Hand-over after my visit to the start-up.

They want a powered standing wheelchair for people who have lost the use of their legs and trunk. It holds the whole body, head and arms included, and drives with the user seated or standing. Pilot users are waiting, so the first chairs must be fit for daily use, and a fault must not leave anyone stuck on their feet. After that they expect 50 a year, each made to one user's measurements. The first user is 1.9 m tall; the rated user weighs 120 kg.

What they need:
- It passes doorways 1,000 mm clear, fits a lift car 1,400 mm deep and turns round in a 1,600 mm corridor.
- It weighs 135 kg without the user, for the van's tail lift.
- It drives at walking pace, limited to 6 km/h. It climbs 6° ramps, copes with wet paving and covers 10 km on a charge.
- It goes from sitting to standing within 70 s. The trunk stays upright all the way, and nothing drags along the user's thighs.
- It raises the forearms from hanging to level. The user may then put his whole weight on both armrests.
- If the power fails, the chair stops and holds by itself, the user can still sit down unaided, and a helper can push the chair.
- It runs on 24 V and charges through a three-pin XLR socket that the sitter can reach.
- It goes through the EN 12184 tests before anyone drives it.

The maker is a small metalwork and assembly shop. At this volume it can't tool up with hardened moulds, and holes that must line up have to come from simple jigs.

The designer's answer:

**1. The loads that size the chair**

The hardest lift is the first moment out of the seat. The thighs lie level, and the hips are 507 mm behind the knees. The user and about 30 kg of frame ask 150 × 9.81 × 0.507 = 746 N m about the knees. Three more cases count: turning on the spot, 1,177 N on the armrests, and loss of power on a ramp. I take 273 kg for chair and user.

**2. Four driven wheels, because castors don't fit the door**

Half the doorway is 500 mm, and the footwell takes 239 mm of it at the front axle. A castor with the same 286 mm tyre can't swing in the remaining 261 mm. So all four wheels point ahead, and the chair turns by the difference between its sides.

The price is skidding. At a friction of 0.6 each wheel needs about 0.6 × 670 N × 320/352 × 0.143 m = 52 N m. A hub gives 2.4 × 25 × 0.94 = 56 N m continuously and 101 N m at peak.

Motor, 25:1 reducer, brake and encoder sit in and behind the wheel. A gear motor lying across the chair would be about 200 mm long, and only 107 mm is left between battery bay and rear hub face.

**3. Brakes that close without power, so speed follows posture**

Each rotor has a spring-applied 4 N m brake, 100 N m at the wheel. A sudden stop can tip the chair. Seated, I estimate the centre of mass 590 mm up and 174 mm ahead of the rear axle, so it must rise 25 mm to go over backward and 162 mm forward. Stopping from 6 km/h could lift it v²/2g = 142 mm, from 2 km/h only 16 mm. So 6 km/h is allowed only forward and fully seated; otherwise the limit is 2 km/h. The rise left when standing has still to be worked out. Down a 6° ramp the rise left is 116 mm forward and 10 mm backward, so a tilt sensor must lower the limits there to 4 and 1 km/h (63 and 4 mm). One lever opens all four brakes through Bowden cables and inhibits the drives.

**4. Struts behind the thighs, no motors at the knees**

Knee drives would need 373 N m each, over six times a hub reducer's 60 N m rating. Two struts push on a lever of 267 mm when seated and 273 mm when standing. At 2 kN each they give 4,000 × 0.267 = 1,068 N m against 746.

Their pins are 589 mm apart standing and about 185 mm seated. A single-stage actuator with 405 mm of stroke can't shut that short, so the struts telescope in three stages of 135 mm. Their screws lock themselves.

**5. The feet run forward before the user sits**

With fixed feet, the seated hips would hang 200 mm behind the rear axle. A 200 mm foot slide brings them level with it. The slide moves first and the struts shorten afterwards; standing up reverses this.

The Tr14 × 3 screw gives 2π × 2.3 × 0.36 / 0.003 = 1,730 N. While the struts extend, it only holds: 4,000 × 0.72 = 2.9 kN at most, on a support rated at 6 kN.

The legs are fixed to the carriage, because a free ankle would let the linkage fold. They are 20 mm 7075 plate, 34 mm deep near the ankle. There 1,450 N × 0.36 m / 3.1 cm³, net of a screw hole, gives about 170 MPa; 7075-T6 yields above 450 MPa.

**6. Upright trunk, no drag on the thighs**

A levelling rod would have to run from outboard knees to a central hip, through the seat. A 7 kN screw actuator between the thighs does the job. Its shortest lever is 35.6 mm: 249 N m moving, 534 N m at its 15 kN holding load.

The user's knee lies ahead of and above the frame's knee pin, so his thighs shift 140 mm along the frame. Each thigh rests on a rolled pan on a 700 N slide, which runs in step with the knee.

**7. One spine, set once to its user**

Side uprights would stand where the upper arms hang, so a central spine of 20 mm aluminium cores carries the shells. Waist, neck and shoulders are set at fitting and clamped through friction shims.

The waist takes the armrest load: 1,177 N × 0.41 m = 483 N m. A second M8 screw 40 mm from the pivot, at 16 kN preload, holds 2 × 0.6 × 16 × 40 = 768 N m.

**8. Forearms that turn about the user's own elbow**

A plain hinge at the user's elbow would need a pivot inside the arm. Instead a pin runs in slots of the forearm frame while two links guide its heel. The 2.5 kN actuator has a lever of 32 mm hanging and 55 mm level, so at least 79 N m. Sheet guards shut the slots against fingers.

**9. Power, cables and the way down**

Two 12 V, 55 Ah gel batteries hold 1,320 Wh. Ten kilometres at 80 N rolling drag and 60 % efficiency take about 370 Wh. A separate 24 V reserve gives 20 A for two minutes; sitting down takes 56 s. It has its own button on the joystick pod. A dead posture motor or controller would still leave the user standing, so those drives need hand cranks; keeping them in step has to be worked out.

Harnesses run under the floor, loop to the carriage, climb inside the calf shells and follow channels in the spine blocks. A bow behind each upper arm leaves slack for the elbow.

**Making fifty a year**

- Chassis: laser-cut 6061 plate and sawn tube, welded. The slide's seats are milled 2 mm deep afterwards, so welding distortion doesn't reach the rails.
- Thigh and forearm frames: S355, laser cut and welded. Pin bores in the thigh frame are reamed in line after welding.
- Spine and legs: plate cut to each user's lengths. Waist and neck dowel holes are reamed through cheeks and core together.
- Body shells: printed PA12, which changes with the user and needs no tool. Each has holes to let the powder out.
- Large covers: vacuum-formed ABS, with draft. The pods are rotationally moulded HDPE.
- Hubs: housings and sleeves turned from aluminium, the same at all four wheels.
- Bought: motors, reducers, brakes, actuators, rails, controllers, tyres and batteries.

**Assembly and service**

1. Weld and coat the chassis; bolt on the hubs, built on a bench.
2. Fit rails, lead screw, carriage and legs, then the electrics.
3. Drop the struts into their slotted lugs and lock them with bushes.
4. Fit tub, floor, footwell wall, pods and deck.
5. Slide in the batteries from the rear, right one first, and close the tail. Four screws free the cowl again.
6. Dress the legs. Build thighs, trunk and arms on a bench, then pin them to knees and struts.
7. Set the clamped joints to the user; test brakes, stop button and lowering.

The service cover and motor cover open the fuses, controllers and slide motor from the footwell.

**Check against the brief**

- 1,000 mm doorway: met, 899 mm over the front tyres.
- 1,400 mm lift car: met, about 1,210 mm.
- 1,600 mm corridor: met, about 1,440 mm even if the chair pivots about its more heavily loaded rear axle.
- 135 kg: missed. Base 95, wheels 18, legs and thighs 17, seats and struts 7, trunk and arms 16 make about 153 kg. Lithium iron phosphate batteries of about 7 kg instead of 18 kg each would make it about 131 kg, with weight and peak current still to be checked. They cost more, and taking out 22 kg beside the rear axle, 200 mm up, raises the centre of mass to 624 mm: on the level the chair must then rise 145 mm to go over forward, against 142 mm of lift from 6 km/h, so that stop is to be tested too.
- 6 km/h limit: met, 5.9 km/h at 110 rpm.
- 6° ramp: the drive is sufficient, 360 N needed of 1,580 N. Tipping when braking down the ramp: missed, 142 mm of lift against 116 mm forward and 16 mm against 10 mm backward; lower limits to be tested, standing too.
- Wet paving: sealed bearings and brush seals; to be tested.
- 10 km: to be tested.
- Standing within 70 s: met at rated speeds, 31 + 25 = 56 s.
- Upright trunk, no drag on the thighs: both drives cover the full travel; their timing is to be tested. Near the seat the struts must slow down, as the hip would need 16 × 35.6 / 267 = 2.1 mm/s and gives 2, and the seat slides, if they keep even step with the knee's 74° (1.29 rad), 16 / 267 × 140 / 1.29 = 6.5 mm/s and give 5.5.
- Forearms to level: met, 77° of lift from 13° off hanging.
- Full weight on the armrests: waist (768 against 483 N m), hip (534 against 395) and each elbow (440 against 218) have margin on paper; the whole path is to be tested.
- Power failure: brakes, reserve and freewheel lever provided; to be tested. A helper can push straight ahead, but turning skids the front tyres, 0.6 × 728 N × 0.64 m = 280 N m: a drop-down castor or the like has to be designed.
- Nobody stuck standing after a fault: missed as long as the posture drives have no hand cranks.
- 24 V and XLR socket: met, under the left thigh, about 0.6 m from the shoulder; reaching it with the arm out of its bands is to be tested.
- User of 120 kg: the lift has 40 % in hand; to be tested with a dummy.
- User of 1.9 m: the head shells are centred 1,782 mm above the foot beams; fit to be checked on him.
- Daily use: not shown; fatigue of legs, spine and welds has to be calculated before an endurance test.
- 50 a year, made to measure: met, no hardened moulds. The jigs for holes that must line up are still to be drawn.
- EN 12184: to be tested.

Some weak spots stay open until the start-up has said whether its users can live with them. The chair is too wide for an ordinary house door. Its limb lengths can't be adjusted, so it fits one user. The seat is 630 mm up, which makes transfers harder and a fall likelier; they need a hoist, its reach round the base still to be tested. Turning on the spot scrubs tyres and floor.

Not yet in the model below:

- Ramp limits, hand cranks, a helper's aid for turning and hoist access: they hold up its release.
- Lighter batteries: needed before it rides the tail lift.

design.py (build123d, millimetres) builds the pieces and their assembly, and ends with product, the parts list, where each made piece names the folder of its shop programs. Its other words: bodies: what moves as one, the first standing still; joins: how the copies of a body hold; joints: a tree, each at 0 in the pose drawn; stops: copies that meet at the end of a range; loops: pins that close a linkage; couples: gears, screws, belts and cables; rolls: how it runs on the floor; cables: drawn only; order: each copy with the way it comes from, and how far; show: about six seconds of the product at work; along: threaded on before the wire is fixed; bends: pressed aside as the other moves; carries: the load of its use; yearly: how many are made in a year; spec: the ratings, loads, sizes and flows of such a product; drives: what moves each axis; tools: tool points with their payload; tolerances: datums, sizes and fits that matter, by piece. Part 1 of 7:

FILE: design.py
"""X is forward, y the user's left, z up."""
import math
from collections import defaultdict, namedtuple
from contextlib import contextmanager
from functools import cache

from build123d import *


# ---------------------------------------------------------------- main sizes
WHEELBASE = 640
REAR_X = -335
FRONT_X = REAR_X + WHEELBASE
TYRE_R, TYRE_W = 143, 100
SPREAD = 8.4  # the base widens toward the front by this angle a side
FRONT_MOUNT_Y = 345  # the face that a front hub bolts to
PAN_Z, PAN_T = 78, 10
PAN_TOP = PAN_Z + PAN_T
FLOOR_Z, FLOOR_T = 126, 5
LEG_Y = 145
SLIDE_TRAVEL = 200
KNEE_X, KNEE_Z = -30, 578  # the knee turns at its lowest block, which gives the seat its height
THIGH_LEAN = 14  # back from upright, standing
SIT_ANGLE = 74  # the thighs turn this far between standing and sitting
# On a limb, u runs across, v along it and w forward. Pairs are (w, v), or (x, z) on the spine.
HIP_ON_THIGH = (35, 508)  # the hip turns at its lowest block, which gives the head its rise
STRUT_ON_THIGH = (-44, 416)
STRUT_FOOT = (-382, 420)
STRUT_Y = 112  # both struts swing in upright planes
STRUT_STROKE, STRUT_STAGES = 405, 3
WAIST_FROM_HIP = (-74, 319)
NECK_FROM_WAIST = (81, 435)
BACK_FROM_WAIST = (55, 171)  # middle of the back shells' front, level with the shoulders
SHOULDER_W, SHOULDER_Y = -8, 200
ELBOW_FROM_SHOULDER_X, ELBOW_Y, ELBOW_Z = -7, 263, 1465
ARM_SPLAY = 7
FOREARM_LEAN = 13
ELBOW_LIFT = 77
WAIST_SWING, NECK_SWING, SHOULDER_SWING = (-8, 8), (-20, 20), (-10, 20)  # set by hand at fitting
CORE_T = 20  # width of the dark cores of legs, spine and arms
EYE_R = 15
SHIM = (26, 8.4, 0.3)  # a friction shim lies on each side of a clamped eye
SHIM_T = SHIM[2]
PIN_D, PIN_PLAY, PRESS_FIT = 12, 0.04, 0.03
BARREL_SCREW_HOLE = 8.3
PRINT_PLAY = 0.4  # on the diameter of what slides into a printed hole
PITCH = {3: 0.5, 4: 0.7, 5: 0.8, 6: 1, 8: 1.25}
CLEARANCE = {3: 3.4, 4: 4.5, 5: 5.5, 6: 6.6, 8: 9}
SUNK_HEAD = 2.24  # ISO 10642 head, in screw diameters
ON_BASE = (Align.CENTER, Align.CENTER, Align.MIN)
UP, DOWN = (0, 0, 1), (0, 0, -1)


def sin(a):
    return math.sin(math.radians(a))


def cos(a):
    return math.cos(math.radians(a))


def tan(a):
    return math.tan(math.radians(a))


def polar(r, a):
    return r * cos(a), r * sin(a)


def turned(p, a):
    return p[0] * cos(a) - p[1] * sin(a), p[0] * sin(a) + p[1] * cos(a)


def plus(p, q):
    return p[0] + q[0], p[1] + q[1], *p[2:]


def spread(y0, x):
    """Half width at x of a line that follows the base's spread and has half width y0 at x = 0."""
    return y0 + x * tan(SPREAD)


REAR_MOUNT_Y = FRONT_MOUNT_Y - WHEELBASE * tan(SPREAD)
AXLES = ((REAR_X, REAR_MOUNT_Y), (FRONT_X, FRONT_MOUNT_Y))
HIP = plus((KNEE_X, KNEE_Z), turned(HIP_ON_THIGH, THIGH_LEAN))
WAIST = plus(HIP, WAIST_FROM_HIP)
NECK = plus(WAIST, NECK_FROM_WAIST)
BACK = plus(WAIST, BACK_FROM_WAIST)
ELBOW = (BACK[0] + SHOULDER_W + ELBOW_FROM_SHOULDER_X, ELBOW_Y, ELBOW_Z)
STRUT_HEAD = plus((KNEE_X, KNEE_Z), turned(STRUT_ON_THIGH, THIGH_LEAN))
STRUT_LENGTH = math.dist(STRUT_FOOT, STRUT_HEAD)


# ---------------------------------------------------------------- outlines, skins and holes
def spans(corners):
    """The straights and arcs (start, middle, end) of a closed outline through corners (u, v, radius)."""
    points = [Vector(c[0], c[1]) for c in corners]
    count = len(points)
    sides = [points[(k + 1) % count] - points[k] for k in range(count)]
    turns = [math.radians(sides[k - 1].get_angle(sides[k])) for k in range(count)]
    backs = [(c[2] if len(c) > 2 else 0) * math.tan(t / 2) for c, t in zip(corners, turns)]
    room = [min(1, 0.97 * sides[k].length / max(backs[k] + backs[(k + 1) % count], 1e-9)) for k in range(count)]
    backs = [b * min(room[k - 1], room[k]) for k, b in enumerate(backs)]
    out = []
    for k, p in enumerate(points):
        before, after = sides[k - 1].normalized(), sides[k].normalized()
        if backs[k] > 1e-6:
            out.append((p - before * backs[k], p + (after - before).normalized() * backs[k] * math.tan(turns[k] / 4), p + after * backs[k]))
        a, b = p + after * backs[k], p + sides[k] - after * backs[(k + 1) % count]
        out.append((a, None, b))
    return out


def edges_of(corners):
    return [Edge.make_three_point_arc(a, m, b) if m else Edge.make_line(a, b) for a, m, b in spans(corners)]


def outline(corners):
    """The flat face, looking up, inside an outline with rounded corners."""
    face = Face(Wire(edges_of(corners)))
    return face if face.normal_at().Z > 0 else -face


def inset(corners, by, least=5):
    """An anticlockwise outline with each side moved inward; by is one size, or one for each side."""
    count = len(corners)
    by = by if isinstance(by, (list, tuple)) else [by] * count
    ways = [(Vector(*corners[(k + 1) % count][:2]) - Vector(*corners[k][:2])).normalized() for k in range(count)]
    out = []
    for k, c in enumerate(corners):
        a, b = ways[k - 1], ways[k]
        move = (b * by[k - 1] - a * by[k]) / a.cross(b).Z
        out.append((c[0] + move.X, c[1] + move.Y, max(c[2] - (by[k - 1] + by[k]) / 2, min(least, c[2]))))
    return out


def both_sides(half):
    """A whole outline from its half at v >= 0, which is listed from the front to the rear."""
    return [*half, *((c[0], -c[1], *c[2:]) for c in reversed(half) if c[1])]


def rectangle(u, v, width, height, radius=0):
    return [(u + a * width / 2, v + b * height / 2, radius) for a, b in ((-1, -1), (1, -1), (1, 1), (-1, 1))]


def milled(corners, radius=4.5):
    """An outline whose inside corners are as round as an end mill leaves them."""
    points = [Vector(*c[:2]) for c in corners]
    turns = [(p - points[k - 1]).cross(points[(k + 1) % len(points)] - p).Z for k, p in enumerate(points)]
    sense = sum(points[k - 1].cross(p).Z for k, p in enumerate(points))
    return [(*c[:2], max(radius, *c[2:], 0)) if turn * sense < 0 else c for c, turn in zip(corners, turns)]


def on(height):
    """Lays an outline on the surface z = height(u, v), or on a level."""
    return lambda u, v: Vector(u, v, height(u, v) if callable(height) else height)


def skin(layers, wall=0.0):
    """A solid ruled through layers (anticlockwise outline, surface) from below upward, closed by the first and last surface.
    With wall, it is the room inside a skin of that thickness."""
    step, fine, margin = 1e-3, 6, 12
    paths = [edges_of(corners) for corners, _ in layers]

    def lift(k, span, t):
        p = paths[k][span].position_at(t)
        return layers[k][1](p.X, p.Y)

    def cap_normal(k, u, v):
        place = layers[k][1]
        return (place(u + step, v) - place(u, v)).cross(place(u, v + step) - place(u, v)).normalized() * (1 if k else -1)

    def point(k, span, t):
        here = lift(k, span, t)
        if not wall:
            return here
        way, flat = lift(k, span, t + step) - here, paths[k][span].position_at(t)
        below = way.cross(here - lift(k - 1, span, t)).normalized() if k else cap_normal(k, flat.X, flat.Y)
        above = way.cross(lift(k + 1, span, t) - here).normalized() if k + 1 < len(layers) else cap_normal(k, flat.X, flat.Y)
        return here - (below + above) * (wall / (1 + below.dot(above)))

    def ring(k):
        rows = [[point(k, span, i / fine) for i in range(fine)] for span in range(len(paths[k]))]
        return [row + [rows[(span + 1) % len(rows)][0]] for span, row in enumerate(rows)]

    def curve(row):
        return Edge.make_spline(row, parameters=list(range(fine + 1)))

    rows = [ring(k) for k in range(len(layers))]
    rims, faces = [[curve(row) for row in layer] for layer in rows], []
    for k in (0, len(layers) - 1):
        us, vs = [c[0] for c in layers[k][0]], [c[1] for c in layers[k][0]]
        grid = [[(min(us) - margin + (max(us) - min(us) + 2 * margin) * i / 12, min(vs) - margin + (max(vs) - min(vs) + 2 * margin) * j / 12) for j in range(13)] for i in range(13)]
        sheet = Face.make_surface_from_array_of_points([[layers[k][1](u, v) - cap_normal(k, u, v) * wall for u, v in row] for row in grid], tol=0.005)
        plan = Face(Wire([curve([Vector(p.X, p.Y, -600) for p in row]) for row in rows[k]]))
        cap = sheet.intersect(Solid.extrude(plan, (0, 0, 1200))).faces()[0]
        faces.append(cap)
        for span, row in enumerate(rows[k]):
            edge = min(cap.edges(), key=lambda e: (e.position_at(0.5) - row[fine // 2]).length)
            rims[k][span] = edge
    for low, high in zip(rims, rims[1:]):
        for a, b in zip(low, high):
            if (a.position_at(1) - a.position_at(0)).dot(b.position_at(1) - b.position_at(0)) < 0:
                b = b.reversed()
            faces.append(Face.make_surface_from_curves(a, b))
    return Solid(Shell(faces)).fix()


def block(x0, x1, y0, y1, z0, z1):
    x, y, z = sorted((x0, x1)), sorted((y0, y1)), sorted((z0, z1))
    return Solid.make_box(x[1] - x[0], y[1] - y[0], z[1] - z[0], Plane((x[0], y[0], z[0])))


def rod(start, way, d, length):
    return Solid.make_cylinder(d / 2, length, Plane(Vector(start), z_dir=Vector(way)))


def prism(corners, start, end, plane=Plane.XY):
    """An outline drawn on a plane and extruded from start to end along its normal."""
    return Solid.extrude(plane.offset(start) * outline(corners), plane.z_dir * (end - start))


def groove(route, width):
    """The cuts that let a cable along route be laid in from +z."""
    cuts = []
    for a, b in zip(map(Vector, route), map(Vector, route[1:])):
        run, r = Vector(b.X - a.X, b.Y - a.Y), width / 2
        side = Plane((a.X, a.Y, 0), x_dir=run, z_dir=(run.Y, -run.X, 0))
        cuts.append(prism([(-r, a.Z - r - 1), (run.length + r, b.Z - r - 1), (run.length + r, 90), (-r, 90)], -r, r, side))
    return cuts


def section(profile):
    """A turned piece's half section, from corners (r, z), ready to revolve about Z."""
    return Plane.XZ * outline(profile)


Hole = namedtuple("Hole", "at way d depth kind sink", defaults=("through", 0))  # kind: through, blind, reamed, tapped or blind tapped


def sunk(at, way, screw, depth, deeper=0):
    return Hole(at, way, CLEARANCE[screw], depth, sink=SUNK_HEAD * screw + 2 * deeper)


def core_depth(hole):
    """How deep the tap drill of a blind thread goes, without its point."""
    return hole.depth + 2.5 * PITCH[hole.d]


def cut(*tools):
    if tools:
        add(tools, mode=Mode.SUBTRACT)


def drill(holes):
    """Cuts holes into the part that is being built."""
    tools = []
    for hole in holes:
        r, profile = hole.d / 2, [(0, -0.5)]
        profile += [(hole.sink / 2 + 0.5, -0.5), (r, hole.sink / 2 - r)] if hole.sink else [(r, -0.5)]
        if hole.kind == "blind tapped":
            core = r - PITCH[hole.d] / 2
            profile += [(r, hole.depth), (core, hole.depth), (core, core_depth(hole)), (0, core_depth(hole) + core / tan(59))]
        elif hole.kind == "blind":
            profile += [(r, hole.depth), (0, hole.depth + r / tan(59))]
        else:
            profile += [(r, hole.depth + 0.5), (0, hole.depth + 0.5)]
        tools.append(Solid.revolve(section(profile), 360, Axis.Z).moved(Plane(Vector(hole.at), z_dir=Vector(hole.way)).location))
    cut(*tools)


def sharp_edges(body, angle):
    """The edges whose faces meet at more than this angle."""
    faces_at, found = defaultdict(list), []
    for face in body.faces():
        for edge in face.edges():
            faces_at[edge].append(face)
    for edge, faces in faces_at.items():
        spot = edge.position_at(0.5)
        a, b = (face.normal_at(spot) for face in (faces[0], faces[-1]))
        if a.get_angle(b) > angle:
            found.append(edge)
    return found


def eased(corners, height, radius, way, steps=4):
    """The layers that round a skin's side into its top, which lies inward (1) or outward (-1) of the outline."""
    def level(drop):
        return on(lambda u, v: height(u, v) - drop)

    angles = [90 * k / steps for k in range(steps + 1)]
    return [(inset(corners, way * radius * (1 - cos(a))), level(radius * (1 - sin(a)))) for a in angles]


def mirrored(part, plane):
    with BuildPart() as twin:
        add(part.mirror(plane))
    return twin.part


# ---------------------------------------------------------------- pods and lamps
# A pod is built lying on its inner flank: u is forward, v up, and z runs outward from the chair's middle.
POD_WALL, POD_EDGE = 3, 6
POD_BOTTOM, POD_HEEL = 105, 127
POD_OUTLINE = [(-515, 60, 20), (482, 60, 20), (521, 308, 48), (390, 344, 1200), (100, 382, 3000), (-250, 402, 3500), (-567, 400, 52), (-580, 290, 450), (-549, 170, 500)]
POD_OUTER_BEVEL = [10, 17, 29, 33, 39, 42, 24, 19, 15]
POD_INNER_BEVEL = [10, 12, 20, 21, 22, 22, 12, 10, 9]
ARCH_R = 150
HUB_NOTCH_W, HUB_NOTCH_TOP = 150, 214
RECESS = [(-122, 60, 10), (78, 60, 10), (117, 258, 26), (-20, 279, 900), (-150, 283, 16)]
RECESS_DEPTH, RECESS_BEVEL = 11, 14
POD_SCREWS = [(-440, 200), (-120, 250), (110, 284), (410, 324)]  # (x, y)
RIVET_NUT_HOLE = 9
STAY_SCREW = (-284, 328)  # (x, z) on the inner flank
LAMP_RISE, LAMP_BEZEL, GLUE_LINE = 9, (4, 6.5), 0.1  # the bezel round a lamp's crest: its width and height
TAIL_LAMP = dict(low=(146, 206), high=(316, 233), width=20)  # (height, middle across)
HEAD_LAMP = dict(rear=334, low=244, inner=368, outer=392)
LED_SIZE, LED_GAP = (26, 5, 1.2), 0.5
# A lamp's LED strip, then the barbed pegs that snap into the pod: an edge of its outline, the share along it, and the place across
LAMP_SPOTS = [[(15, 0.5, 215), (14, 0.45, 230), (14, 0.9, 221), (16, 0.9, 209)], [(6, 0.25, 375), (6, 0.72, 372), (6, 0.44, 374), (5, 0.5, 378)]]
LAMP_HOLE, PEG_D, PEG_PLAY, PEG_GRIP = 5, 11, 0.2, 6
LAMP_ENTRY = (-176, 256)  # the lamps' leads enter the inner flank here


def pod_outer(x, z):
    return 383 + 0.135 * x - 0.00019 * x * x + 0.11 * (z - 230)


def pod_inner(x, z):
    return spread(247, x) + (0.13 - 0.00016 * x) * (z - 130)


def pod_ridge(share, rise, bow):
    return on(lambda x, z: pod_inner(x, z) + (pod_outer(x, z) - pod_inner(x, z)) * (share + rise * x + bow * x * x))


POD_RIDGE_IN, POD_PARTING, POD_RIDGE_OUT = pod_ridge(0.3, 0.00022, 3e-7), pod_ridge(0.46, 0.00019, 4.5e-7), pod_ridge(0.62, 0.00016, 6e-7)


def flank_slopes(x, z):
    return pod_inner(x + 0.5, z) - pod_inner(x - 0.5, z), pod_inner(x, z + 0.5) - pod_inner(x, z - 0.5)


def arch_pocket(x, floor, wall=0):
    r, edge = ARCH_R + wall, 3 + wall
    return Solid.revolve(section([(0, floor - wall), (r, floor - wall, edge), (r + 3, floor + 170), (0, floor + 170)]), 360, Axis.Z).moved(Pos(x, TYRE_R))


def hub_notch(x, wall=0):
    half, top, r = HUB_NOTCH_W / 2 + wall, HUB_NOTCH_TOP + wall, 24 + wall
    return prism([(x - half, 0), (x + half, 0), (x + half, top, r), (x - half, top, r)], 100, 500)


@cache
def pod_body(wall=0):
    """The right pod's outside, or with wall its hollow."""
    flanks = [(inset(POD_OUTLINE, POD_INNER_BEVEL, 14), on(pod_inner)), (POD_OUTLINE, POD_RIDGE_IN), (POD_OUTLINE, POD_RIDGE_OUT), (inset(POD_OUTLINE, POD_OUTER_BEVEL, 22), on(pod_outer))]
    recess = [(inset(RECESS, RECESS_BEVEL, 8), on(lambda x, z: pod_outer(x, z) - RECESS_DEPTH)), (inset(RECESS, -RECESS_BEVEL / 2), on(lambda x, z: pod_outer(x, z) + RECESS_DEPTH / 2))]
    with BuildPart() as body:
        add(skin(flanks, wall))
        cut(prism([(-700, 0), (700, 0), (700, POD_BOTTOM + wall), (-455, POD_BOTTOM + wall), (-495, POD_HEEL + wall), (-700, POD_HEEL + wall)], 100, 500))
        cut(skin(recess, -wall))
        for x, floor in AXLES:
            cut(arch_pocket(x, floor, wall))
            cut(hub_notch(x, wall))
        fillet(sharp_edges(body.part, 43), POD_EDGE - wall)
    return body.part


def lamp_seat(edge, share, across):
    """The plane on the pod's edge where a lamp's LED strip lies."""
    curve = edges_of(POD_OUTLINE)[edge]
    spot, way = curve.position_at(share), curve.tangent_at(share)
    return Plane((spot.X, spot.Y, across), x_dir=way, z_dir=(way.Y, -way.X, 0))


LAMP_SEATS = [lamp_seat(*spots[0]) for spots in LAMP_SPOTS]
LAMP_PEGS = [[Hole(tuple(lamp_seat(*spot).origin + seat.z_dir * 2), tuple(-seat.z_dir), PEG_D, 8) for spot in spots[1:]] for seat, spots in zip(LAMP_SEATS, LAMP_SPOTS)]
POD_HOLES = [Hole((x, POD_BOTTOM, y), (0, 1, 0), RIVET_NUT_HOLE, POD_WALL + 1) for x, y in POD_SCREWS]
POD_HOLES += [Hole(tuple(seat.origin), tuple(-seat.z_dir), LAMP_HOLE, POD_WALL + 3) for seat in LAMP_SEATS] + LAMP_PEGS[0] + LAMP_PEGS[1]
POD_HOLES += [Hole((*LAMP_ENTRY, pod_inner(*LAMP_ENTRY) - 2), UP, 12, POD_WALL + 4)]
POD_HOLES += [Hole((*STAY_SCREW, pod_inner(*STAY_SCREW)), tuple(-Vector(*flank_slopes(*STAY_SCREW), -1).normalized()), RIVET_NUT_HOLE, POD_WALL + 1)]


@cache
def make_right_pod():
    with BuildPart() as pod:
        add(pod_body())
        cut(pod_body(POD_WALL))
        drill(POD_HOLES)
    return pod.part


def make_left_pod():
    return mirrored(make_right_pod(), Plane.XY)


def lamp_lens(window, seat, pegs):
    """A crest in a bezel, which follows the pod's edge inside window, with a pocket for its LEDs."""
    with BuildPart() as lens:
        for by, rise in (LAMP_BEZEL[0], LAMP_RISE), (0, LAMP_BEZEL[1]):
            add(prism(inset(POD_OUTLINE, -rise), 150, 450) & window(by))
        cut(prism(inset(POD_OUTLINE, -GLUE_LINE), 100, 500))
        with Locations(seat):
            Box(LED_SIZE[0] + 1, LED_SIZE[1] + 1, 2 * (LED_SIZE[2] + LED_GAP + GLUE_LINE), mode=Mode.SUBTRACT)
        r = (PEG_D - PEG_PLAY) / 2
        barbed = Solid.revolve(section([(0, 0), (r, 0), (r, PEG_GRIP), (PEG_D / 2 + 0.4, PEG_GRIP), (PEG_D / 2 + 0.4, PEG_GRIP + 0.5), (r - 1, PEG_GRIP + 4), (0, PEG_GRIP + 4)]), 360, Axis.Z)
        add([barbed.moved(Plane(Vector(peg.at), z_dir=Vector(peg.way)).location) for peg in pegs])
    return lens.part


@cache
def make_right_tail_lamp():
    (z0, y0), (z1, y1), half = TAIL_LAMP["low"], TAIL_LAMP["high"], TAIL_LAMP["width"] / 2
    corners = [(z0, y0 - half, 3), (z1, y1 - half, 3), (z1, y1 + half, 3), (z0, y0 + half, 3)]
    return lamp_lens(lambda by: prism(inset(corners, by, 2), -650, -400, Plane.YZ), LAMP_SEATS[0], LAMP_PEGS[0])


@cache
def make_right_head_lamp():
    rear, low, inner, outer = HEAD_LAMP.values()
    side = [(rear, 340, 0), (450, low, 0), (560, low, 0), (560, 300, 0), (500, 337, 0), (rear, 392, 0)]
    plan = [(rear, inner - 10, 0), (560, inner + 2, 0), (560, outer + 2, 0), (rear, outer - 10, 0)]

    def window(by):
        return prism(inset(side, [by, by, 0, 0, 0, by]), 300, 450) & prism(inset(plan, by), -450, -200, Plane.XZ)

    return lamp_lens(window, LAMP_SEATS[1], LAMP_PEGS[1])


def make_left_tail_lamp():
    return mirrored(make_right_tail_lamp(), Plane.XY)


def make_left_head_lamp():
    return mirrored(make_right_head_lamp(), Plane.XY)


# ---------------------------------------------------------------- tub, chin, deck and rear panels
TUB_WALL, CHIN_WALL, DECK_WALL = 2.6, 3, 3
TUB_REAR, TUB_TRIM, TUB_SANDING = -140, 18, 0.1  # the formed skirt runs on by TUB_TRIM before it is trimmed and sanded flat
TUB_SKIRT = both_sides([(636, 0, 1500), (606, 335, 72), (400, spread(244, 400), 600), (-260, spread(244, -260), 30)])
TUB_SHOULDER = both_sides([(582, 0, 1500), (558, 292, 60), (400, spread(234, 400), 600), (-250, spread(229, -250), 26)])
WELL_FOOT = both_sides([(549, 0, 1500), (529, 262, 36), (400, spread(194, 400), 600), (-190, spread(194, -190), 30)])
WELL_TOP = both_sides([(551, 0, 1500), (531, 264, 38), (400, spread(198, 400), 600), (-200, spread(203, -200), 30)])
RIM_EDGE, RIM_BEVEL = 7, 10
CHIN_RIM = both_sides([(622, 0, 1500), (594, 330, 70), (380, 302, 30)])
CHIN_BOTTOM = both_sides([(574, 0, 1500), (556, 280, 44), (396, 261, 24)])
CHIN_LOW, CHIN_SLOPE, CHIN_REAR = 52, 0.16, 436
# Tub and chin are screwed to the pan through holes that leave them room to grow with the heat
TUB_LEDGE_X, TUB_TABS_X, TUB_TAB, TUB_COVE, PLAY_HOLE = 446, (-10, 210), (44, 20), 1.2, 7
TUB_SCREWS = [(466, 226), (526, 84), *((x, round(spread(183, x))) for x in TUB_TABS_X)]
CHIN_SCREWS, DIMPLE_D, DIMPLE_DRAFT = [(480, 170), (526, 36)], 24, 45
LARGE_WASHER = (15, 5.3, 1.2)  # ISO 7093 M5
DECK_REAR, DECK_FRONT, DECK_BOTTOM = -478, -85, 345
DECK_FOOT = both_sides([(-20, 250, 30), (-545, 213, 30)])
DECK_SHOULDER = 22
HOOD = both_sides([(-50, 214, 24), (-232, 200, 110), (-312, 0, 500)])
HOOD_RISE, HOOD_BEVEL = 10, 26
STRUT_HOLE_X, STRUT_HOLE_D = -384, 72
CONE_X, CONE_BASE_D, CONE_TOP_D, CONE_Z, CONE_TOP = -381, 80, 52, 405, 446
COWL_FRONT, COWL_WALL_X, COWL_REAR, COWL_HALF, COWL_FOOT, PANEL_WALL = -440, -460, -497, 180, 158, 3
COWL_SCREW = (-473, 150)
SHELL_INSERT, SEAT_INSERT = (5, 10), (7, 13)  # hole and depth for heat-set inserts M4 and M6
DECK_LUG_AT, DECK_LUG_L, COWL_GRIP = (164, 384), 14, 6  # (y, z) of the screws that hold the deck's rear
LIP_SCREW = (-104, 120)  # holds the deck's front to the wall's ledge
PANEL_BASE = [(-158, 108, 24), (158, 108, 24), (170, 220, 500), (163, 312, 30), (0, 334, 700), (-163, 312, 30), (-170, 220, 500)]
PANEL_FACE = [(-132, 134, 18), (132, 134, 18), (142, 220, 400), (128, 290, 26), (0, 303, 700), (-128, 290, 26), (-142, 220, 400)]
PANEL_DEPTH = 38
PANEL_SCREWS = [(-142, 128), (142, 128), (0, 316)]
HATCH = [(4, 142, 6), (118, 145, 20), (129, 220, 400), (117, 280, 22), (4, 292, 6)]
HATCH_FLANGE, HATCH_T, HATCH_DISH = 6, 2, 9
HATCH_GRIP, GRIP_DEEP, GRIP_LIP = (31, 223, 16, 36), 16, 10  # middle and size of the finger pocket; it reaches in behind a lip
BARB, HOOK_T, HOOK_W, HOOK_L = 0.8, 2, 8, 15
# Main switch and freewheel lever stand on a bracket on the pan, behind the right hatch, and look through a window of the cowl
BREAKER_AT, BREAKER_PITCH = (-76, 178), 56
FREEWHEEL_AT, FREEWHEEL_PITCH = (-76, 240), 56
SWITCH_FACE, SWITCH_PLATE_T, SWITCH_WINDOW = COWL_REAR + PANEL_WALL + 0.5, 3, (-80, 218, 84, 120, 4)
SWITCH_FOOT, SWITCH_FOOT_Y, SWITCH_BEND, SWITCH_SCREWS = 20, (-130, -62), 3, [(SWITCH_FACE + 13.5, y) for y in (-120, -72)]
TAPPING_PILOT, TAPPING_L = 3.4, 16
HUMP_HALF, HUMP_TOP, HUMP_FRONT, HUMP_WALL, HUMP_TRIM = 84, 178, 16, 3, 12
HUMP_FLANGE, HUMP_SCREWS = (42, 115), [(-116, 109), (30, 100)]  # its front and half width
HOOD_LIP_Z = 338


def rim_height(x, y):
    return 342 - 0.255 * x - 0.00015 * x * x


def deck_height(x, y):
    fall = max(0, (x + 270) / 185) ** 2
    return 416 - 36 * min(fall, 1.6) - y * y / 1750 * (1 - 0.8 * min(fall, 1.2))


@cache
def tub_body(wall=0):
    low = PAN_TOP - TUB_TRIM
    rim = eased(TUB_SHOULDER, rim_height, RIM_EDGE, 1) + eased(WELL_TOP, rim_height, RIM_BEVEL, -1)[::-1]
    return skin([(TUB_SKIRT, on(low)), *rim, (WELL_FOOT, on(low + 10))], wall)


def tub_ledges(wall=0):
    """The flange in the footwell's nose and the tabs along its sides."""
    nose = [(TUB_LEDGE_X, -274, 8), (540, -274, 8), (564, 0, 8), (540, 274, 8), (TUB_LEDGE_X, 274, 8)]
    tabs = [rectangle(x, side * (spread(194, x) - 4), TUB_TAB[0], 2 * TUB_TAB[1] - 6, 8) for x in TUB_TABS_X for side in (1, -1)]
    return [skin([(ledge, on(PAN_TOP - TUB_TRIM)), *eased(ledge, lambda x, y: PAN_TOP + TUB_WALL, TUB_WALL + 1, 1, 3)], wall) for ledge in (nose, *tabs)]


def tub_holes():
    return [Hole((x, y, PAN_TOP + TUB_WALL), DOWN, PLAY_HOLE, TUB_WALL) for x, y in pair(TUB_SCREWS)]


def make_tub():
    top = PAN_TOP + TUB_WALL
    well = skin([(inset(WELL_FOOT, by), on(z)) for by, z in ((TUB_COVE, PAN_TOP - TUB_TRIM - 1), (TUB_COVE, top - 0.2), (-TUB_COVE, top + 2 * TUB_COVE))])
    with BuildPart() as tub:
        add([tub_body(), *tub_ledges(), *(ledge.translate((0, 0, TUB_COVE)) - well for ledge in tub_ledges())])
        add(block(TUB_REAR, 700, -400, 400, PAN_TOP + TUB_SANDING, 500), mode=Mode.INTERSECT)
        cut(tub_body(TUB_WALL))
        drill(tub_holes())
    return tub.part


@cache
def chin_body(wall=0):
    """The tray under the front lip, which slopes up toward the rear."""
    def floor(lift):
        return on(lambda x, y: CHIN_LOW + lift + CHIN_SLOPE * (CHIN_BOTTOM[0][0] - x))

    def rim(z):
        return on(lambda x, y: z + CHIN_SLOPE * max(0, CHIN_REAR - x))

    tray = skin([(inset(CHIN_BOTTOM, 8), floor(0)), (inset(CHIN_BOTTOM, -4), floor(2)), (inset(CHIN_RIM, 6), rim(PAN_TOP - 9)), (inset(CHIN_RIM, 1), rim(PAN_TOP - 4)), (inset(CHIN_RIM, -3), on(PAN_TOP + 14))], wall)
    r, top = DIMPLE_D / 2 + wall * tan(45 - DIMPLE_DRAFT / 2), PAN_Z - CHIN_WALL + wall
    dimple = turned_piece([(0, top - 30), (r + 30 * tan(DIMPLE_DRAFT), top - 30), (r, top, 2 + wall), (0, top)])
    return tray.cut(*[dimple.moved(Pos(x, y)) for x, y in pair(CHIN_SCREWS)])


def chin_holes():
    return [Hole((x, y, PAN_Z - CHIN_WALL), UP, PLAY_HOLE, CHIN_WALL) for x, y in pair(CHIN_SCREWS)]


def make_chin():
    """Open at the rear, where its floor runs up to the pan; its screws sit in dimples."""
    with BuildPart() as chin:
        add(chin_body() & block(CHIN_REAR, 700, -400, 400, 0, PAN_TOP - 0.5))
        cut(chin_body(CHIN_WALL))
        drill(chin_holes())
    return chin.part


@cache
def deck_vault(wall=0):
    edge = lambda x, y: deck_height(x, 0.9 * y) - DECK_SHOULDER + 2
    return skin([(inset(DECK_FOOT, -4), on(DECK_BOTTOM - 40)), (DECK_FOOT, on(edge)), (inset(DECK_FOOT, DECK_SHOULDER, 10), on(deck_height))], wall)


@cache
def deck_body(wall=0):
    hood = skin([(inset(HOOD, -4), on(lambda x, y: deck_height(x, y) - 24)), (HOOD, on(lambda x, y: deck_height(x, y) - 8)), (inset(HOOD, HOOD_BEVEL, 10), on(lambda x, y: deck_height(x, y) + HOOD_RISE))], wall)
    return deck_vault(wall) + hood


def make_deck():
    with BuildPart() as deck:
        add(deck_body() & block(DECK_REAR, DECK_FRONT, -300, 300, DECK_BOTTOM, 500))
        cut(deck_body(DECK_WALL))
        with Locations(*[(STRUT_HOLE_X, side * STRUT_Y, 400) for side in (1, -1)]):
            Cylinder(STRUT_HOLE_D / 2, 60, mode=Mode.SUBTRACT)
    return deck.part


def make_deck_lug():
    """Glued under the deck."""
    y, z = DECK_LUG_AT
    with BuildPart() as lug:
        add(block(-DECK_LUG_L / 2, DECK_LUG_L / 2, -12, 12, -7, 30))
        add(deck_vault(DECK_WALL + GLUE_LINE).moved(Pos(-COWL_FRONT - DECK_LUG_L / 2, -y, -z)), mode=Mode.INTERSECT)
        cut(rod((-DECK_LUG_L / 2, 0, 0), (1, 0, 0), SHELL_INSERT[0], DECK_LUG_L))
    return lug.part


STRUT_SWING = (41, 92)  # above level


@cache
def make_left_strut_foot():
    """The cone over a strut's lower pivot; its slot lets the strut swing."""
    x, z = STRUT_FOOT[0] - CONE_X, STRUT_FOOT[1]
    low, high = STRUT_SWING
    fans = [[plus((x, z), turned(p, a + end)) for p, a in (((0, -16.5), low), ((90, -16.5), low), ((90, 16.5), high), ((0, 16.5), high))] for end in (0, 180)]
    with BuildPart() as foot:
        with Locations((0, 0, CONE_Z - 4)):
            Cone(CONE_BASE_D / 2 + 1, CONE_TOP_D / 2, CONE_TOP - CONE_Z + 4, align=ON_BASE)
        fillet(foot.edges().filter_by(GeomType.CIRCLE).sort_by(Axis.Z)[-1], 2)
        cut(deck_vault(-GLUE_LINE).moved(Pos(-CONE_X, -STRUT_Y)))
        cut(*[prism(fan, -16, 16, Plane.XZ) for fan in fans], rod((x, -LUG_GAP / 2, z), (0, 1, 0), 40, LUG_GAP))
        for r, half in ((LUG_R + 0.5, LUG_GAP / 2 + LUG_T + 0.5), (TRUNNION_FLANGE[0] / 2 + 0.5, TRUNNION_END + 0.5)):
            cut(prism([(x - r - 15, 390), (x + r + 13, 390), (x + r + 1.5, z), (x + r, z + r, r), (x - 0.7 * r, z + r, r)], -half, half, Plane.XZ))
    return foot.part


def make_right_strut_foot():
    return mirrored(make_left_strut_foot(), Plane.XZ)


def cowl_box(wall):
    front = [(-COWL_FOOT, PAN_TOP, 8), (COWL_FOOT, PAN_TOP, 8), (COWL_HALF, 220, 200), (COWL_HALF, 334, 40), (0, 360, 700), (-COWL_HALF, 334, 40), (-COWL_HALF, 220, 200)]
    rear = [(-COWL_FOOT, PAN_TOP, 8), (COWL_FOOT, PAN_TOP, 8), (173, 220, 200), (172, 321, 34), (0, 341, 700), (-172, 321, 34), (-173, 220, 200)]
    return Solid.make_loft([(Plane.YZ.offset(x) * outline(inset(corners, wall))).outer_wire() for x, corners in ((COWL_REAR + wall, rear), (COWL_WALL_X + 2 * wall, front))], ruled=True)


def make_rear_cowl():
    """It carries no lead, and slides off to the rear, between the pods, for the batteries."""
    wall, below = PANEL_WALL, block(-470, -430, -200, 200, 0, DECK_BOTTOM)
    wall_outline = [(-COWL_FOOT, PAN_TOP, 0), (COWL_FOOT, PAN_TOP, 0), (COWL_HALF, 220, 200), (COWL_HALF, 430, 0), (-COWL_HALF, 430, 0), (-COWL_HALF, 220, 200)]
    with BuildPart() as cowl:
        add(prism(wall_outline, COWL_WALL_X, COWL_FRONT, Plane.YZ) & (deck_vault(DECK_WALL + GLUE_LINE) + below))
        add(cowl_box(0))
        cut(prism(inset(wall_outline, [-1] + 5 * [wall]), COWL_WALL_X + wall, COWL_FRONT + 1, Plane.YZ) & (deck_vault(DECK_WALL + wall) + below))
        cut(cowl_box(wall))
        cut(block(COWL_REAR + wall, COWL_FRONT, -BATTERY_BAY[1] / 2, BATTERY_BAY[1] / 2, PAN_TOP - 1, PAN_TOP + 5))  # the batteries stand on the pan
        cut(block(HOLD_DOWN_X - 8, COWL_FRONT, wall - COWL_FOOT, COWL_FOOT - wall, PAN_TOP - 1, PAN_TOP + 5))
        for side in (1, -1):
            x, y = COWL_SCREW[0], side * COWL_SCREW[1]
            add(block(x - 8, x + 8, side * BATTERY_BAY[1] / 2, side * (COWL_FOOT - 2), PAN_TOP + 1, PAN_TOP + 16))
            cut(rod((x, y, PAN_TOP), UP, *SEAT_INSERT))
            spot, length = (COWL_WALL_X, side * DECK_LUG_AT[0], DECK_LUG_AT[1]), COWL_FRONT - COWL_WALL_X
            add(rod(spot, (1, 0, 0), 14, length))
            cut(rod(spot, (1, 0, 0), 9, length - COWL_GRIP))
            cut(rod(spot, (1, 0, 0), CLEARANCE[4], length))
        for y, z in PANEL_SCREWS:
            cut(rod((COWL_REAR, y, z), (1, 0, 0), CLEARANCE[4], 5))
        cut(prism(rectangle(*SWITCH_WINDOW), COWL_REAR, COWL_REAR + 5, Plane.YZ))
    return cowl.part


def make_rear_panel():
    """Built face up: u across, v up."""
    with BuildPart() as panel:
        add(skin([(PANEL_BASE, on(0)), (inset(PANEL_BASE, 1), on(5)), (PANEL_FACE, on(PANEL_DEPTH))]))
        room = skin([(inset(PANEL_BASE, -1), on(-5)), (inset(PANEL_BASE, 1), on(5)), (PANEL_FACE, on(PANEL_DEPTH))], PANEL_WALL)
        cut(room.cut(*[rod((u, v, -6), UP, 11, 50) for u, v in PANEL_SCREWS]))
        cut(block(-200, 200, 90, 350, -9, 0))
        for u, v in PANEL_SCREWS:
            cut(rod((u, v, 0), UP, TAPPING_PILOT, TAPPING_L - PANEL_WALL + 1.5))
        opening = prism(inset(HATCH, HATCH_FLANGE, 3), PANEL_DEPTH - 6, PANEL_DEPTH + 1)
        cut(opening, opening.mirror(Plane.YZ))
    return panel.part


@cache
def make_right_hatch():
    """A dished door. Its top tongue goes behind the panel's face; the hook below is on a sprung arm, and lets go at a pull of 25 N."""
    rim = inset(HATCH, HATCH_FLANGE + 0.3, 3)
    u, v, w, h = HATCH_GRIP
    with BuildPart() as hatch:
        add(prism(HATCH, 0, HATCH_T))
        add(prism(rim, -HATCH_DISH, 0))
        cut(skin([(inset(rim, 8, 3), on(HATCH_T - HATCH_DISH)), (inset(rim, 2, 3), on(HATCH_T + 1))]))
        face, pocket = HATCH_T - HATCH_DISH, rectangle(u + GRIP_LIP / 2, v, w + GRIP_LIP, h, 2)
        add(prism(inset(pocket, -HATCH_T), face - GRIP_DEEP - HATCH_T, face))
        cut(prism(pocket, face - GRIP_DEEP, face - 3), prism(rectangle(u, v, w, h, 2), face - GRIP_DEEP, face))
        ways = [((Vector(*a[:2]) + Vector(*b[:2])) / 2, (Vector(*b[:2]) - Vector(*a[:2])).normalized()) for a, b in (rim[0:2], rim[3:5])]
        bottom, top = (Plane(middle, x_dir=(way.Y, -way.X, 0), z_dir=-way) for middle, way in ways)
        catch, tip, room = -PANEL_WALL - 0.1, 0.3 + BARB, HOOK_T + BARB + 0.4
        add(prism([(0, catch), (0, catch - 4), (tip, catch - 0.8), (tip, catch)], -8, 8, top))
        cut(prism([(-room, -HATCH_DISH - 1), (1, -HATCH_DISH - 1), (1, -1.5), (-room, -1.5)], -HOOK_W / 2 - 1, HOOK_W / 2 + 1, bottom))
        root = catch - BARB - HOOK_L
        arm = [(0, -2.2), (-HOOK_T, -2.2), (-HOOK_T, root, 0.5), (-room, root, 0.5), (-room, 1 - HATCH_DISH), (-room - 4, 1 - HATCH_DISH), (-room - 4, root - 3, 1), (0, root - 3, 1),
               (0, catch - 5), (tip, catch - BARB - 0.6), (tip, catch - BARB), (0, catch + 0.3)]
        add(prism(arm, -HOOK_W / 2, HOOK_W / 2, bottom))
    return hatch.part


def make_left_hatch():
    return mirrored(make_right_hatch(), Plane.YZ)


FLOOR_TOP = FLOOR_Z + FLOOR_T
WELL_HALF, WELL_LEDGE, WELL_T, LIP_T = spread(194, TUB_REAR), 362, 2, 6
WELL_BEND = 3  # inside radius
WELL_TAB, WELL_TAB_FROM, WELL_SCREW = 28, HUMP_FLANGE[1] + 1, (-122, 152)  # the wall's feet, under the floor's rear screws
# The opening reaches down to the floor: with both covers off, fuses, reserve supply, board, controllers and slide motor lie open
OPENING_HALF, OPENING_SILL, OPENING_TOP, CLINCH_HOLE = 158, 145, 310, 5.4
SERVICE_OPENING = [(-WELL_TAB_FROM, FLOOR_Z), (WELL_TAB_FROM, FLOOR_Z), (WELL_TAB_FROM, OPENING_SILL, 3), (OPENING_HALF, OPENING_SILL, 3), (OPENING_HALF, OPENING_TOP, 10), (-OPENING_HALF, OPENING_TOP, 10),
                   (-OPENING_HALF, OPENING_SILL, 3), (-WELL_TAB_FROM, OPENING_SILL, 3)]
COVER_SCREWS = [(side * y, z) for y, z in ((165.5, 170), (130, 320)) for side in (1, -1)]
COVER_HALF = [(HUMP_HALF + 2, HUMP_TOP + 1, 14), (HUMP_HALF + 17.5, 138, 2), (171, 138, 4), (171, 328, 6)]
COVER_OUTLINE = COVER_HALF + [(-u, v, r) for u, v, r in reversed(COVER_HALF)]
VENT, VENT_COUNT, VENT_PITCH, VENT_TOP, VENT_ARC = (18, 3), 9, 26, 306, 500
VENTS = [Pos(0, VENT_TOP - VENT_ARC) * Rot(0, 0, math.degrees((k - VENT_COUNT // 2) * VENT_PITCH / VENT_ARC)) * Pos(0, VENT_ARC) for k in range(VENT_COUNT)]


def make_footwell_wall():
    """Closes the footwell under the hood; two feet and a ledge for the hood's lip are folded forward."""
    toe, back = TUB_REAR + WELL_TAB, WELL_BEND + WELL_T
    outside = [(toe, FLOOR_TOP), (TUB_REAR, FLOOR_TOP, back), (TUB_REAR, WELL_LEDGE, back), (DECK_FRONT - LIP_T, WELL_LEDGE)]
    inside = [(DECK_FRONT - LIP_T, WELL_LEDGE - WELL_T), (TUB_REAR + WELL_T, WELL_LEDGE - WELL_T, WELL_BEND), (TUB_REAR + WELL_T, FLOOR_TOP + WELL_T, WELL_BEND), (toe, FLOOR_TOP + WELL_T)]
    with BuildPart() as wall:
        add(prism(outside + inside, -WELL_HALF, WELL_HALF, Plane.XZ))
        cut(prism(SERVICE_OPENING, TUB_REAR - 1, toe + 1, Plane.YZ))
        cut(*[rod((TUB_REAR, y, z), (1, 0, 0), CLINCH_HOLE, WELL_T) for y, z in COVER_SCREWS])
        for (x, y), z, screw in ((WELL_SCREW, FLOOR_TOP, 5), (LIP_SCREW, WELL_LEDGE - WELL_T, 4)):
            cut(*[rod((x, side * y, z), UP, CLEARANCE[screw], WELL_T) for side in (1, -1)])
    return wall.part


def make_service_cover():
    """Built face up: u across, v up. An arc of vents runs under the hood's lip."""
    with BuildPart() as cover:
        with BuildSketch():
            add(outline(COVER_OUTLINE))
            with Locations(*VENTS):
                SlotOverall(*VENT, mode=Mode.SUBTRACT)
            with Locations(*COVER_SCREWS):
                Circle(CLEARANCE[4] / 2, mode=Mode.SUBTRACT)
        extrude(amount=WELL_T)
    return cover.part


def make_hood_lip():
    half = WELL_HALF + 12
    with BuildPart() as lip:
        add(prism([(-half, HOOD_LIP_Z - 8), (0, HOOD_LIP_Z + 4, 1800), (half, HOOD_LIP_Z - 8), (half + 1, 400), (-half - 1, 400)], DECK_FRONT - LIP_T, DECK_FRONT, Plane.YZ))
        add(deck_body(DECK_WALL + GLUE_LINE), mode=Mode.INTERSECT)
        x, y = LIP_SCREW
        for side in (1, -1):
            add(block(x - 9, DECK_FRONT - 1, side * (y - 8), side * (y + 8), WELL_LEDGE, WELL_LEDGE + 14))
            cut(rod((x, side * y, WELL_LEDGE), UP, *SHELL_INSERT))
    return lip.part


def hump_body(wall=0):
    """The motor cover runs on below the floor and behind the wall until it is trimmed."""
    foot = both_sides([(HUMP_FRONT + 18, HUMP_HALF + 22, 40), (TUB_REAR - 70, HUMP_HALF + 22, 40)])
    return skin([(inset(foot, by), on(z)) for by, z in ((0, FLOOR_TOP - HUMP_TRIM), (17, HUMP_TOP - 8), (22, HUMP_TOP - 2), (30, HUMP_TOP))], wall)


def hump_holes():
    return [Hole((x, y, FLOOR_TOP + HUMP_WALL), DOWN, CLEARANCE[4], HUMP_WALL) for x, y in pair(HUMP_SCREWS)]


def make_motor_cover():
    with BuildPart() as cover:
        add(hump_body() & block(TUB_REAR, 100, -150, 150, FLOOR_TOP, 200))
        add(block(TUB_REAR, HUMP_FLANGE[0], -HUMP_FLANGE[1], HUMP_FLANGE[1], FLOOR_TOP, FLOOR_TOP + HUMP_WALL))
        cut(hump_body(HUMP_WALL))
        drill(hump_holes())
    return cover.part


# ---------------------------------------------------------------- chassis and foot slide
SIDE_Y, SIDE_T = 208, 6  # inner face of a side plate at x = 0
SIDE_OUTLINE = [(-440, 0), (232, 0), (232, 110, 20), (-140, 262, 60), (-300, 304, 30), (-400, 304, 10), (-440, 230, 20)]  # along the plate, and above the pan
CABLE_WINDOW, WINDOW_CORNER, SIDE_CABLES, SIDE_BOWDENS, BULKHEAD_CABLES = (70, 36), 12, (-178, 190), (-310, 244), 242

SIDE_WINDOWS = [(REAR_X / cos(SPREAD), 66, 112, 104), (-50, 100, 130, 90), (*SIDE_CABLES, *CABLE_WINDOW[::-1]), (*SIDE_BOWDENS, *CABLE_WINDOW)]
SIDE_FACE = Plane((-SIDE_T * sin(SPREAD), SIDE_Y + SIDE_T * cos(SPREAD), PAN_TOP), x_dir=(cos(SPREAD), sin(SPREAD), 0), z_dir=(sin(SPREAD), -cos(SPREAD), 0))  # the left plate's outer face
STAY_AT, STAY_W, STAY_FLANGE = (-253, STAY_SCREW[1] - PAN_TOP), 18, 8
LIMITER = (9, CLEARANCE[6], STAY_FLANGE)  # a steel sleeve takes the screw's squeeze off the flange
SIDE_HOLES = [Hole((*STAY_AT, SIDE_T), DOWN, CLEARANCE[6], SIDE_T)]
PAN_NOSE = [(606, 0, 1500), (580, 308, 50), (484, 288, 60), (444, 252, 6), (428, 252, 6), (428, 340, 10)]  # it backs the tub's lip and the chin, and takes their knocks
PAN_OUTLINE = both_sides([*PAN_NOSE, (FRONT_X + 75, FRONT_MOUNT_Y), (FRONT_X - 75, FRONT_MOUNT_Y), (190, 304, 30), (-135, 264, 10), (-190, 218, 30), (REAR_X + 110, 218, 20), (REAR_X + 75, REAR_MOUNT_Y),
                          (REAR_X - 75, REAR_MOUNT_Y), (-497, 185, 20)])
PAN_WINDOWS = [(-345, 68, 190, 80), (478, 76, 64, 132), (562, 102, 40, 184), (524, 226, 76, 76)]  # air for the batteries; the others lighten the nose
BULKHEAD_X, BULKHEAD_T, BULKHEAD_H = -212, 6, 270
BRIDGE_X, BRIDGE_Z, BRIDGE, TUBE_CORNER = -346, 373, (40, 30, 3), 4
CROSS_BEAM_X, CROSS_BEAM_HALF = 368, 236  # keeps the pan from bowing between the front wheels
LUG_GAP, LUG_T, LUG_R, LUG_BORE, LUG_SLOT, LUG_SLOT_WAY = 34, 8, 15, 18, PIN_D + 0.6, 135
TRUNNION_FLANGE, TRUNNION_PLAY = (21, 1.5), 0.1
TRUNNION_GRIP = LUG_GAP / 2 + LUG_T + TRUNNION_FLANGE[1]  # from the strut's axis to the outside of a bush
TRUNNION_END = TRUNNION_GRIP + 3
BRACKET_W, BRACKET_H, BRACKET_T, BRACKET_BORE = 140, 124, 12, 90
HUB_BOLTS = [polar(54, a) for a in (45, 135, 225, 315)]
RAIL_X, RAIL_L, RAIL_PITCH, RAIL_HOLES = 110, 440, 60, 7
RAIL_W, RAIL_HR, RAIL_WAIST, RAIL_H, RAIL_GAP, RAIL_SINK = 20, 17.5, 14.6, 30, 4.6, 8.5  # size 20 profile rail
RAIL_SCREWS = [RAIL_X + RAIL_PITCH * (k - RAIL_HOLES // 2) for k in range(RAIL_HOLES)]
RUNNER_X, RUNNER_L, RUNNER_BODY, RUNNER_W = (-50, 70), 77.5, 50.5, 44
RUNNER_SCREWS = [(x, y) for x in (-18, 18) for y in (-16, 16)]
SEAT_DEPTH, SEAT_CORNER = 2, 6.5  # the slide stands on seats that are milled after welding
SLIDE_Z = PAN_TOP - SEAT_DEPTH
CARRIAGE_Z, CARRIAGE_T = SLIDE_Z + RAIL_H, 8
LEG_SCREWS = (-62, -8, 24, 98)
SCREW_Z, SCREW_D, SCREW_LEAD = 108, 14, 3
NUT_X, NUT_L, NUT_SCREWS, NUT_CROWN = 25, 40, 19, (22, 14)  # the nut's crown rises through a notch in the carriage
CARRIAGE_NOSE = 112
# The lead screw runs in stock supports: a BK10 takes its thrust, and a BF10 steadies its far end beyond the carriage's reach
SUPPORT, SUPPORT_SHOULDER, SUPPORT_SCREWS, SUPPORT_SINK = (60, 34, 39), 32.5, 23, 5  # foot, crown and height
THRUST_L, THRUST_ROWS, THRUST_LID, LOCK_NUT, END_L, STOP_PLAY = 25, (-6.5, 6.5), 5, (16, 8), 20, 0.2
THRUST_X, END_X = NUT_X - STOP_PLAY - THRUST_L / 2, CARRIAGE_NOSE + SLIDE_TRAVEL + STOP_PLAY + END_L / 2
SUPPORT_RUN = 14  # the screw and its supports are pushed back this far, into the coupling
GEAR_X, GEAR_D, GEAR_L, GEAR_CAN, GEAR_BOSS = -52, 42, 50, 81, 25  # the slide's gear motor; GEAR_X is its face
GEAR_SCREWS = [polar(17.5, a) for a in (45, 135, 225, 315)]
GEAR_PLATE_T = 5
# At each end of the travel a runner's steel body covers a sensor, from 12 mm before the stop; slots set the point by 3 mm either way
SENSOR, SENSOR_PITCH, SENSOR_SET, SENSOR_GAP, SENSOR_LEAD = (28, 16, 14), 14, 3, 1.5, 12
SENSORS_AT = [(x + end * (RUNNER_BODY / 2 - SENSOR_LEAD), LEG_Y + end * ((RUNNER_W + SENSOR[1]) / 2 + SENSOR_GAP)) for x, end in ((RUNNER_X[0], -1), (RUNNER_X[1] + SLIDE_TRAVEL, 1))]
HARNESS_PLUG_AT, HARNESS_PLUG, HARNESS_PLUG_PITCH = (-100, 54), (40, 28, 14), 21
FLOOR_SCREWS = [WELL_SCREW, (WELL_SCREW[0], -WELL_SCREW[1]), (395, 70), (395, -70), (395, 215), (395, -215)]
FLOOR_POSTS = [(-30, 104), (22, 181), (150, 200), (270, 218)]
FLOOR_SLOT = (-80, 446, -21, 21)  # from, to, and its sides from the leg's middle
BRUSH_T, BRUSH_LAP, BRUSH_SEAM = 1.5, 8, 1
BATTERY, BATTERY_PLAY, BATTERY_STOP, PACKER = (260, 135, 230), 0.2, (100, 5, 8), (100, 8, 8)  # sponge packers take up what the cases stray
BATTERY_BAY = (268, 286)  # takes a pair of slim 55 Ah cases or, without the side packers, of BCI group 22NF, 240 x 140
BATTERY_X, BATTERY_Y = BULKHEAD_X - BATTERY_PLAY - BATTERY[0] / 2, BATTERY[1] / 2 + BATTERY_PLAY
BATTERY_LID = 218
HOLD_DOWN_X, HOLD_DOWN_Y = -455, 149
CONTROLLER, CONTROLLER_PITCH = (112, 76, 30), 100
CONTROLLERS_AT = [(102, 300), (-102, 300), (-102, 219)]  # (y, z) on the bulkhead
CONTACTOR_AT, CONTACTOR_PITCH = (0, 262), 62
FUSE_BLOCK_AT, FUSE_BLOCK, FUSE_BLOCK_PITCH = (-4, 168), (68, 62, 52), 56
RESERVE_AT, RESERVE = (-102, 150), (112, 56, 44)
BOARD_AT, BOARD, BOARD_STANDOFF = (98, 195), (124, 96, 1.6), 8
BOARD_HOLES = [(x * (BOARD[0] / 2 - 5), y * (BOARD[1] / 2 - 5)) for x in (-1, 0, 1) for y in (-1, 1)]
BOARD_PLUGS = {"supply": (-46, 35), "controllers": (22, 37), "interlocks": (42, 37), "coil": (-52, 19), "slide motor": (-43, -37), "slide ends": (42, -37), "left leg": (16, -37), "right leg": (-15.9, -37),
               "reserve": (-55, -2)}


def tapped(spots, d, t):
    return [Hole((x, y, t), DOWN, d, t, "tapped") for x, y in spots]


def pair(spots):
    return [(x, side * y) for x, y in spots for side in (1, -1)]


PAN_SEATS = [(RAIL_X, side * (LEG_Y + 1), RAIL_L + 16, RAIL_W + 2) for side in (1, -1)]  # middle and size; each rail is pushed against its seat's inner edge
PAN_SEATS += [(x + SUPPORT_RUN / 2, 0, length + 6 + SUPPORT_RUN, SUPPORT[0] + 8) for x, length in ((THRUST_X, THRUST_L), (END_X, END_L))] + [(GEAR_X - 70, 0, 140, 28)]
PAN_HOLES = tapped(pair([(x, LEG_Y) for x in RAIL_SCREWS]), 5, PAN_T - SEAT_DEPTH) + tapped(pair([(x, SUPPORT_SCREWS) for x in (*(THRUST_X + row for row in THRUST_ROWS), END_X)]), 6, PAN_T - SEAT_DEPTH)
PAN_HOLES += tapped(FLOOR_SCREWS + SWITCH_SCREWS + pair(TUB_SCREWS + CHIN_SCREWS), 5, PAN_T)
PAN_HOLES += tapped([(x + side * SENSOR_PITCH / 2, y) for x, y in SENSORS_AT for side in (1, -1)] + [plus(HARNESS_PLUG_AT, (0, side * HARNESS_PLUG_PITCH / 2)) for side in (1, -1)], 3, PAN_T)
PAN_HOLES += [Hole((x, y, PAN_T), DOWN, CLEARANCE[6], PAN_T) for x, y in pair([*POD_SCREWS, COWL_SCREW, (HOLD_DOWN_X, HOLD_DOWN_Y)])]


def make_pan():
    with BuildPart() as pan:
        with BuildSketch():
            add(outline(PAN_OUTLINE))
            for x, y, length, width in PAN_WINDOWS:
                with Locations((x, y), (x, -y)):
                    RectangleRounded(length, width, 18, mode=Mode.SUBTRACT)
        extrude(amount=PAN_T)
        cut(*[prism(rectangle(*seat, SEAT_CORNER), PAN_T - SEAT_DEPTH, PAN_T) for seat in PAN_SEATS])
        drill(PAN_HOLES)
    return pan.part


def make_side_plate():
    with BuildPart() as plate:
        with BuildSketch():
            add(outline(SIDE_OUTLINE))
            for x, z, length, height in SIDE_WINDOWS:
                with Locations((x, z)):
                    RectangleRounded(length, height, WINDOW_CORNER, mode=Mode.SUBTRACT)
        extrude(amount=SIDE_T)
        drill(SIDE_HOLES)
    return plate.part


BULKHEAD_UNITS = [(*spot, CONTROLLER_PITCH, 0) for spot in (*CONTROLLERS_AT, RESERVE_AT)] + [(*CONTACTOR_AT, 0, CONTACTOR_PITCH), (*FUSE_BLOCK_AT, FUSE_BLOCK_PITCH, 0)]
BULKHEAD_HOLES = tapped([(y + side * dy / 2, z - PAN_TOP + side * dz / 2) for y, z, dy, dz in BULKHEAD_UNITS for side in (1, -1)], 4, BULKHEAD_T)
BULKHEAD_HOLES += tapped([(BOARD_AT[0] + u, BOARD_AT[1] - PAN_TOP + v) for u, v in BOARD_HOLES], 3, BULKHEAD_T)


def make_bulkhead():
    half = spread(SIDE_Y, BULKHEAD_X)
    with BuildPart() as plate:
        with BuildSketch():
            Rectangle(2 * half, BULKHEAD_H, align=(Align.CENTER, Align.MIN))
            with Locations((0, BULKHEAD_CABLES)):
                RectangleRounded(*CABLE_WINDOW, WINDOW_CORNER, mode=Mode.SUBTRACT)
        extrude(amount=BULKHEAD_T)
        drill(BULKHEAD_HOLES)
    return plate.part


def box_section(width, height, wall):
    with BuildSketch() as tube:
        RectangleRounded(width, height, TUBE_CORNER)
        RectangleRounded(width - 2 * wall, height - 2 * wall, TUBE_CORNER - wall, mode=Mode.SUBTRACT)
    return tube.sketch


def make_bridge():
    with BuildPart() as tube:
        with BuildSketch(Plane.XZ):
            add(box_section(*BRIDGE))
        extrude(amount=200, both=True)
        add(prism(both_sides([(x, spread(SIDE_Y, BRIDGE_X + x)) for x in (30, -30)]), -20, 20), mode=Mode.INTERSECT)
        drill(BRIDGE_HOLES)
    return tube.part


BRIDGE_HOLES = [Hole((0, 0, -BRIDGE[1] / 2), UP, 5, BRIDGE[2])]  # vent for welding
LUG_HOLES = [Hole((0, 0, LUG_T), DOWN, LUG_BORE, LUG_T, "reamed")]


def make_cross_beam():
    with BuildPart() as tube:
        with BuildSketch(Plane.XZ):
            add(box_section(*BRIDGE))
        extrude(amount=CROSS_BEAM_HALF, both=True)
    return tube.part


def lug_outline():
    rear, top = BRIDGE_X - BRIDGE[0] / 2 - STRUT_FOOT[0], BRIDGE_Z + BRIDGE[1] / 2 - STRUT_FOOT[1]
    return [(-LUG_R, LUG_R, LUG_R), (-LUG_R, -18, 16), (rear - 4, top - 12, 3), (rear, top - 12), (rear, top), (rear + 30, top), (rear + 30, top + 8, 4), (LUG_R + 2, -17, 8), (LUG_R, LUG_R, LUG_R)]


def lug_slot():
    return [turned(c, LUG_SLOT_WAY) for c in rectangle(LUG_R, 0, 2 * LUG_R, LUG_SLOT)]


def make_strut_lug():
    """The strut's trunnion drops in through the slot; its bush, which is wider than the slot, then locks it in."""
    with BuildPart() as lug:
        with BuildSketch():
            add(outline(lug_outline()))
            add(outline(lug_slot()), mode=Mode.SUBTRACT)
        extrude(amount=LUG_T)
        drill(LUG_HOLES)
    return lug.part


BRACKET_HOLES = [Hole((x, y, BRACKET_T), DOWN, CLEARANCE[6], BRACKET_T) for x, y in HUB_BOLTS]


def make_hub_bracket():
    foot, half = PAN_TOP - TYRE_R, BRACKET_W / 2
    with BuildPart() as bracket:
        with BuildSketch():
            add(outline([(-half, foot), (half, foot), (half, foot + BRACKET_H, 22), (-half, foot + BRACKET_H, 22)]))
            Circle(BRACKET_BORE / 2, mode=Mode.SUBTRACT)
            with Locations((0, BRACKET_BORE / 2)):
                RectangleRounded(44, 32, 6, mode=Mode.SUBTRACT)  # way for the motor's leads
        extrude(amount=BRACKET_T)
        drill(BRACKET_HOLES)
    return bracket.part


GEAR_PLATE_HOLES = [Hole((x, y, GEAR_PLATE_T), DOWN, CLEARANCE[4], GEAR_PLATE_T) for x, y in GEAR_SCREWS]


def make_motor_plate():
    foot = PAN_TOP - SCREW_Z
    with BuildPart() as plate:
        with BuildSketch():
            add(outline([(-40, foot), (40, foot), (24, 24, 10), (-24, 24, 10)]))
            Circle(GEAR_BOSS / 2 + 0.25, mode=Mode.SUBTRACT)
        extrude(amount=GEAR_PLATE_T)
        drill(GEAR_PLATE_HOLES)
    return plate.part


RUNNER_HEAD, RUNNER_BORE = 3, 10.5  # button heads lie in counterbores, so that runners and nut find their own line before they are tightened
